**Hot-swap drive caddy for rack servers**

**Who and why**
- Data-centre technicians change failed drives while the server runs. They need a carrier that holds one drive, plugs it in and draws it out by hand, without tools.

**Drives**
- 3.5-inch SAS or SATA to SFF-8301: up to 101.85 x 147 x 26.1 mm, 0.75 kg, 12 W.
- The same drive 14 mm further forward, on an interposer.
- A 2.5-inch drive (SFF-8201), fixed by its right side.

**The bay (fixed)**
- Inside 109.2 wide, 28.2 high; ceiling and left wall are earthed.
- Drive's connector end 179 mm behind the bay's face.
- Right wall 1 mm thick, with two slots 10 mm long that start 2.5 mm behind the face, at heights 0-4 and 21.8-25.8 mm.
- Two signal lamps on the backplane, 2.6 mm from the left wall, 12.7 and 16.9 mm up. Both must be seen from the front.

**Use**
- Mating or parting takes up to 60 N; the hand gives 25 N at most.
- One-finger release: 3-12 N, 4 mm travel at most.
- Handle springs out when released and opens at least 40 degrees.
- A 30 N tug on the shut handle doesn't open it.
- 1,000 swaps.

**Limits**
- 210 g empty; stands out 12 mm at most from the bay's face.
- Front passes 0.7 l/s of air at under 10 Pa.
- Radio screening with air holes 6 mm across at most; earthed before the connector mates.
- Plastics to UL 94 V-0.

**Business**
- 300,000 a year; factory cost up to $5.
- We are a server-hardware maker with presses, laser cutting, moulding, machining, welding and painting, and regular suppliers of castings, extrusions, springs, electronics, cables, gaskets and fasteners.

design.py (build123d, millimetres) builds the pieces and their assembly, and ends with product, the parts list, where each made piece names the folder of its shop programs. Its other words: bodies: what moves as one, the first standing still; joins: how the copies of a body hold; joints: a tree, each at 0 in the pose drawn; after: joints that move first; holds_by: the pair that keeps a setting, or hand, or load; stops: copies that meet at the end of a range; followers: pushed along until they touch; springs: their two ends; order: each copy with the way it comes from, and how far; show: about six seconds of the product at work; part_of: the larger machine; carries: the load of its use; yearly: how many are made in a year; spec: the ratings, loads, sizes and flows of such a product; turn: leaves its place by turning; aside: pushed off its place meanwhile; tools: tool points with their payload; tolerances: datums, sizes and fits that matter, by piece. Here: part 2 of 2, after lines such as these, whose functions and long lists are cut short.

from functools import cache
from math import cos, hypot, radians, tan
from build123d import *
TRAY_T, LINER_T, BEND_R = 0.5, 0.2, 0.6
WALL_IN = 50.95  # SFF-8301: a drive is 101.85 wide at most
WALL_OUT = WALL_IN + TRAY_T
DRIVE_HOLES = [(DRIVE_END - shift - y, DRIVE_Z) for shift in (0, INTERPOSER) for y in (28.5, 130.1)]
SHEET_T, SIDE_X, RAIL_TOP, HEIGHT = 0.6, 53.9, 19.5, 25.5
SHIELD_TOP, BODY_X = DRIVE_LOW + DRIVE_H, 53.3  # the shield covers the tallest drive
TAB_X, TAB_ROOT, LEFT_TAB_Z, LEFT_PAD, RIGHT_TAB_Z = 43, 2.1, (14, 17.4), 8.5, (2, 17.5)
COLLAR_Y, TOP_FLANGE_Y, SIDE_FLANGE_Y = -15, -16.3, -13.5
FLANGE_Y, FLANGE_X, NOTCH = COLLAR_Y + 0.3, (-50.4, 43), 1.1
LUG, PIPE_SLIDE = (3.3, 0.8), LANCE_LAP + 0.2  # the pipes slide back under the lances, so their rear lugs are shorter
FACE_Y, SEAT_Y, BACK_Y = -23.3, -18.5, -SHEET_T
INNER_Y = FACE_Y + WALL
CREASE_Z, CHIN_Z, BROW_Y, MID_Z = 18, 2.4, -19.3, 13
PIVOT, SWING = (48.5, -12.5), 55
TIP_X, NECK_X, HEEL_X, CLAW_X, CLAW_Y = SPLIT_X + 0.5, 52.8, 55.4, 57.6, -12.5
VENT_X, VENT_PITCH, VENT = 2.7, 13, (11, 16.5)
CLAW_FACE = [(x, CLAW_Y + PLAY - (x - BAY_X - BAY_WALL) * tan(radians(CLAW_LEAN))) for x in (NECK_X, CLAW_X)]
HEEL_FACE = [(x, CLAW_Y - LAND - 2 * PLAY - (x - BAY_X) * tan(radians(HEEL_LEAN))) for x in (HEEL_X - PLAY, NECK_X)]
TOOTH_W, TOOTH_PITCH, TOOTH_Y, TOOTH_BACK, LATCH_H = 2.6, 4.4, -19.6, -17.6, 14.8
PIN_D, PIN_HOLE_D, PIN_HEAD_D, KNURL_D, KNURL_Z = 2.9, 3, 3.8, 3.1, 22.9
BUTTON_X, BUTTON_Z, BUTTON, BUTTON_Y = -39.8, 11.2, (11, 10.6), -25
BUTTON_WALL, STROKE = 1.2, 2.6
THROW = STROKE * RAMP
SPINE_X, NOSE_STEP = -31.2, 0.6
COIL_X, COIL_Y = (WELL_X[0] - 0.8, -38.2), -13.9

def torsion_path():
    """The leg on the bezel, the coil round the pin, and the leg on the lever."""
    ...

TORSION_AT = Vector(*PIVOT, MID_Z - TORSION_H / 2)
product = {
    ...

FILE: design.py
    "joints": [
        {"name": "button", "type": "slide", "on": "frame", "moves": "button", "at": [BUTTON_X, BUTTON_Y, BUTTON_Z], "axis": [0, 1, 0], "range": [0, STROKE]},
        {"name": "catch", "type": "slide", "on": "frame", "moves": "catch", "at": [SPINE_X, COIL_Y, BUTTON_Z], "axis": [-1, 0, 0], "range": [0, THROW]},
        {"name": "lever", "type": "hinge", "on": "frame", "moves": "lever", "at": [*PIVOT, MID_Z], "axis": [0, 0, 1], "range": [0, SWING],
         "after": {"button": STROKE}, "holds_by": ["Catch-1", "Lever-1"]},  # when shut; its spring holds it open
    ],
    "followers": [{"joint": "catch", "between": ["Catch-1", "Button-1", "Lever-1"], "toward": -1}],

    "stops": [
        {"joint": "button", "at": 0, "between": ["Button-1", "Bezel-1"]},
        {"joint": "button", "at": STROKE, "between": ["Button-1", "Catch-1"]},
        {"joint": "catch", "at": 0, "between": ["Catch-1", "Bezel-1"]},
        {"joint": "lever", "at": 0, "between": ["Lever-1", "Bezel-1"]},
        {"joint": "lever", "at": SWING, "between": ["Lever-1", "Bezel-1"]},
    ],
    "springs": [
        {"copy": "Catch spring-1", "from": ["frame", [COIL_X[0], COIL_Y, BUTTON_Z]], "to": ["catch", [COIL_X[1], COIL_Y, BUTTON_Z]]},
        {"copy": "Lever spring-1", "from": ["frame", TORSION_AT + torsion_path()[0] @ 0], "to": ["lever", TORSION_AT + torsion_path()[2] @ 1]},
    ],
    "order": [
        {"put": ["Tray-1"]},
        {"put": ["Right rail-1"], "from": [1, 0, 0], "travel": 20},
        {"put": ["Left rail-1"], "from": [-1, 0, 0], "travel": 20},
        {"put": ["Light pipes-1"], "path": [[0, -PIPE_SLIDE, 0], [3, 0, 0], [0, 0, 25]]},
        {"put": ["Liner-1"], "from": [0, 0, 1], "travel": 30},
        {"group": "screen", "steps": [  # each strip is hooked on and swung down
            {"put": ["Shield-1"]},
            {"put": ["Top EMI fingers-1"], "turn": {"at": [0, TOP_FLANGE_Y + NOTCH, SHIELD_TOP], "axis": [1, 0, 0], "angle": 17}, "from": [0, -1, 0], "travel": 5},
            {"put": ["Side EMI fingers-1"], "turn": {"at": [-SIDE_X, SIDE_FLANGE_Y + NOTCH, 0], "axis": [0, 0, 1], "angle": 19}, "from": [0, -1, 0], "travel": 5}]},
        {"put": ["@screen"], "path": [[2.3, -12.5, 0], [0, -20, 0]]},  # along the light pipes
        {"group": "latch", "steps": [{"put": ["Catch-1"]}, {"put": ["Catch spring-1"], "from": [-1, 0, 0], "travel": 20}]},
        {"group": "front", "steps": [
            {"put": ["Bezel-1"]},
            {"put": ["Button-1"], "from": [0, 1, 0], "travel": 30},
            {"put": ["@latch"], "from": [0, 1, 0], "travel": 30}]},
        {"put": ["@front"], "from": [0, -1, 0], "travel": 30},
        {"put": ["Bezel screw-1", "Bezel screw-2", "Bezel screw-3"], "from": [0, 1, 0], "travel": 12},
        {"put": ["Lever spring-1"], "from": [0, -1, 0], "travel": 20},
        {"put": ["Lever-1"], "from": [0, -1, 0], "travel": 25, "aside": {"Catch-1": [-THROW, 0, 0]}},
        {"put": ["Pivot pin-1"], "from": [0, 0, 1], "travel": 30},
        {"put": ["Label-1"], "from": [0, -1, 0], "travel": 10},
    ],
    "show": [
        {"move": {"button": STROKE}, "seconds": 0.8},
        {"move": {"lever": SWING}, "seconds": 1.2},
        {"move": {"button": 0}, "seconds": 0.8},
        {"move": {"lever": 4}, "seconds": 1.8},
        {"move": {"lever": 0}, "seconds": 1.4},
    ],
    "carries": [{"on": ["Tray-1"], "newtons": 7.5}],
    "tolerances": {
        "Lever": {"datums": [[VENT_X, SEAT_Y, 1.5], [*PIVOT, 2]], "features": [
            {"at": [*PIVOT, 2], "size": "H7", "ra": 1.6},
            {"at": [*PIVOT, 23.5], "size": "H7", "position": 0.1, "ra": 1.6},
            *[{"at": (Vector(*a, 2) + Vector(*b, 2)) / 2, "place": 0.15} for a, b in (CLAW_FACE, HEEL_FACE)],
            {"at": [TIP_X + 0.8, TOOTH_Y, BUTTON_Z], "place": 0.1}]},
        "Pivot pin": {"features": [{"at": [KNURL_D / 2, 0, 23.5], "size": [-0.03, 0]}, {"at": [PIN_D / 2, 0, MID_Z], "size": "h10"}]},
        "Bezel": {"datums": [[VENT_X, BACK_Y, MID_Z], [*PIVOT, 6]], "features": [
            {"at": [*PIVOT, 6], "size": [-0.04, 0.1]},
            {"at": [*PIVOT, 20], "size": [-0.04, 0.1], "position": 0.25},
            {"at": [VENT_X, SEAT_Y, 1.5], "place": 0.15},
            {"at": [SPINE_X, INNER_Y, BUTTON_Z], "place": 0.15}]},
        "Catch": {"general": "ISO 20457 TG4"},
        "Button": {"general": "ISO 20457 TG4"},
        "Tray": {"datums": [[0, -5, TRAY_T], [-WALL_IN, 80, 6]], "features": [
            {"at": [WALL_IN, 80, 8], "place": 0.4},  # walls that stand close spring open round the drive
            *[{"at": [-WALL_IN - TRAY_T / 2, y, z], "size": [-0.05, 0.1], "position": 0.3} for y, z in DRIVE_HOLES[:2]]]},
        "Right rail": {"datums": [[WALL_OUT, 90, 8], [TAB_X + 1.5, 0, MID_Z]], "features": [
            {"at": [WALL_OUT + 0.15, y, z], "size": [-0.05, 0.1], "position": 0.3} for y, z in DRIVE_HOLES[1:3]]},
    },
    "spec": {
        "size": [188, 113, 29],
        "grams": 185,
        "mates": [["Tray-1", "drive 3.5 bay"]],
        "swap": {"pull": [0, -1, 0], "grip": "Lever-1", "release": "button", "tools": False},
        "air": {"in": [0, -1, 0], "watts": 12, "rise": 15},
        "loads": [{"joint": "lever", "newtons": 30}],
        "work": [{"drive": "button", "by": "finger", "out": "catch", "travel": THROW}],
    },
}
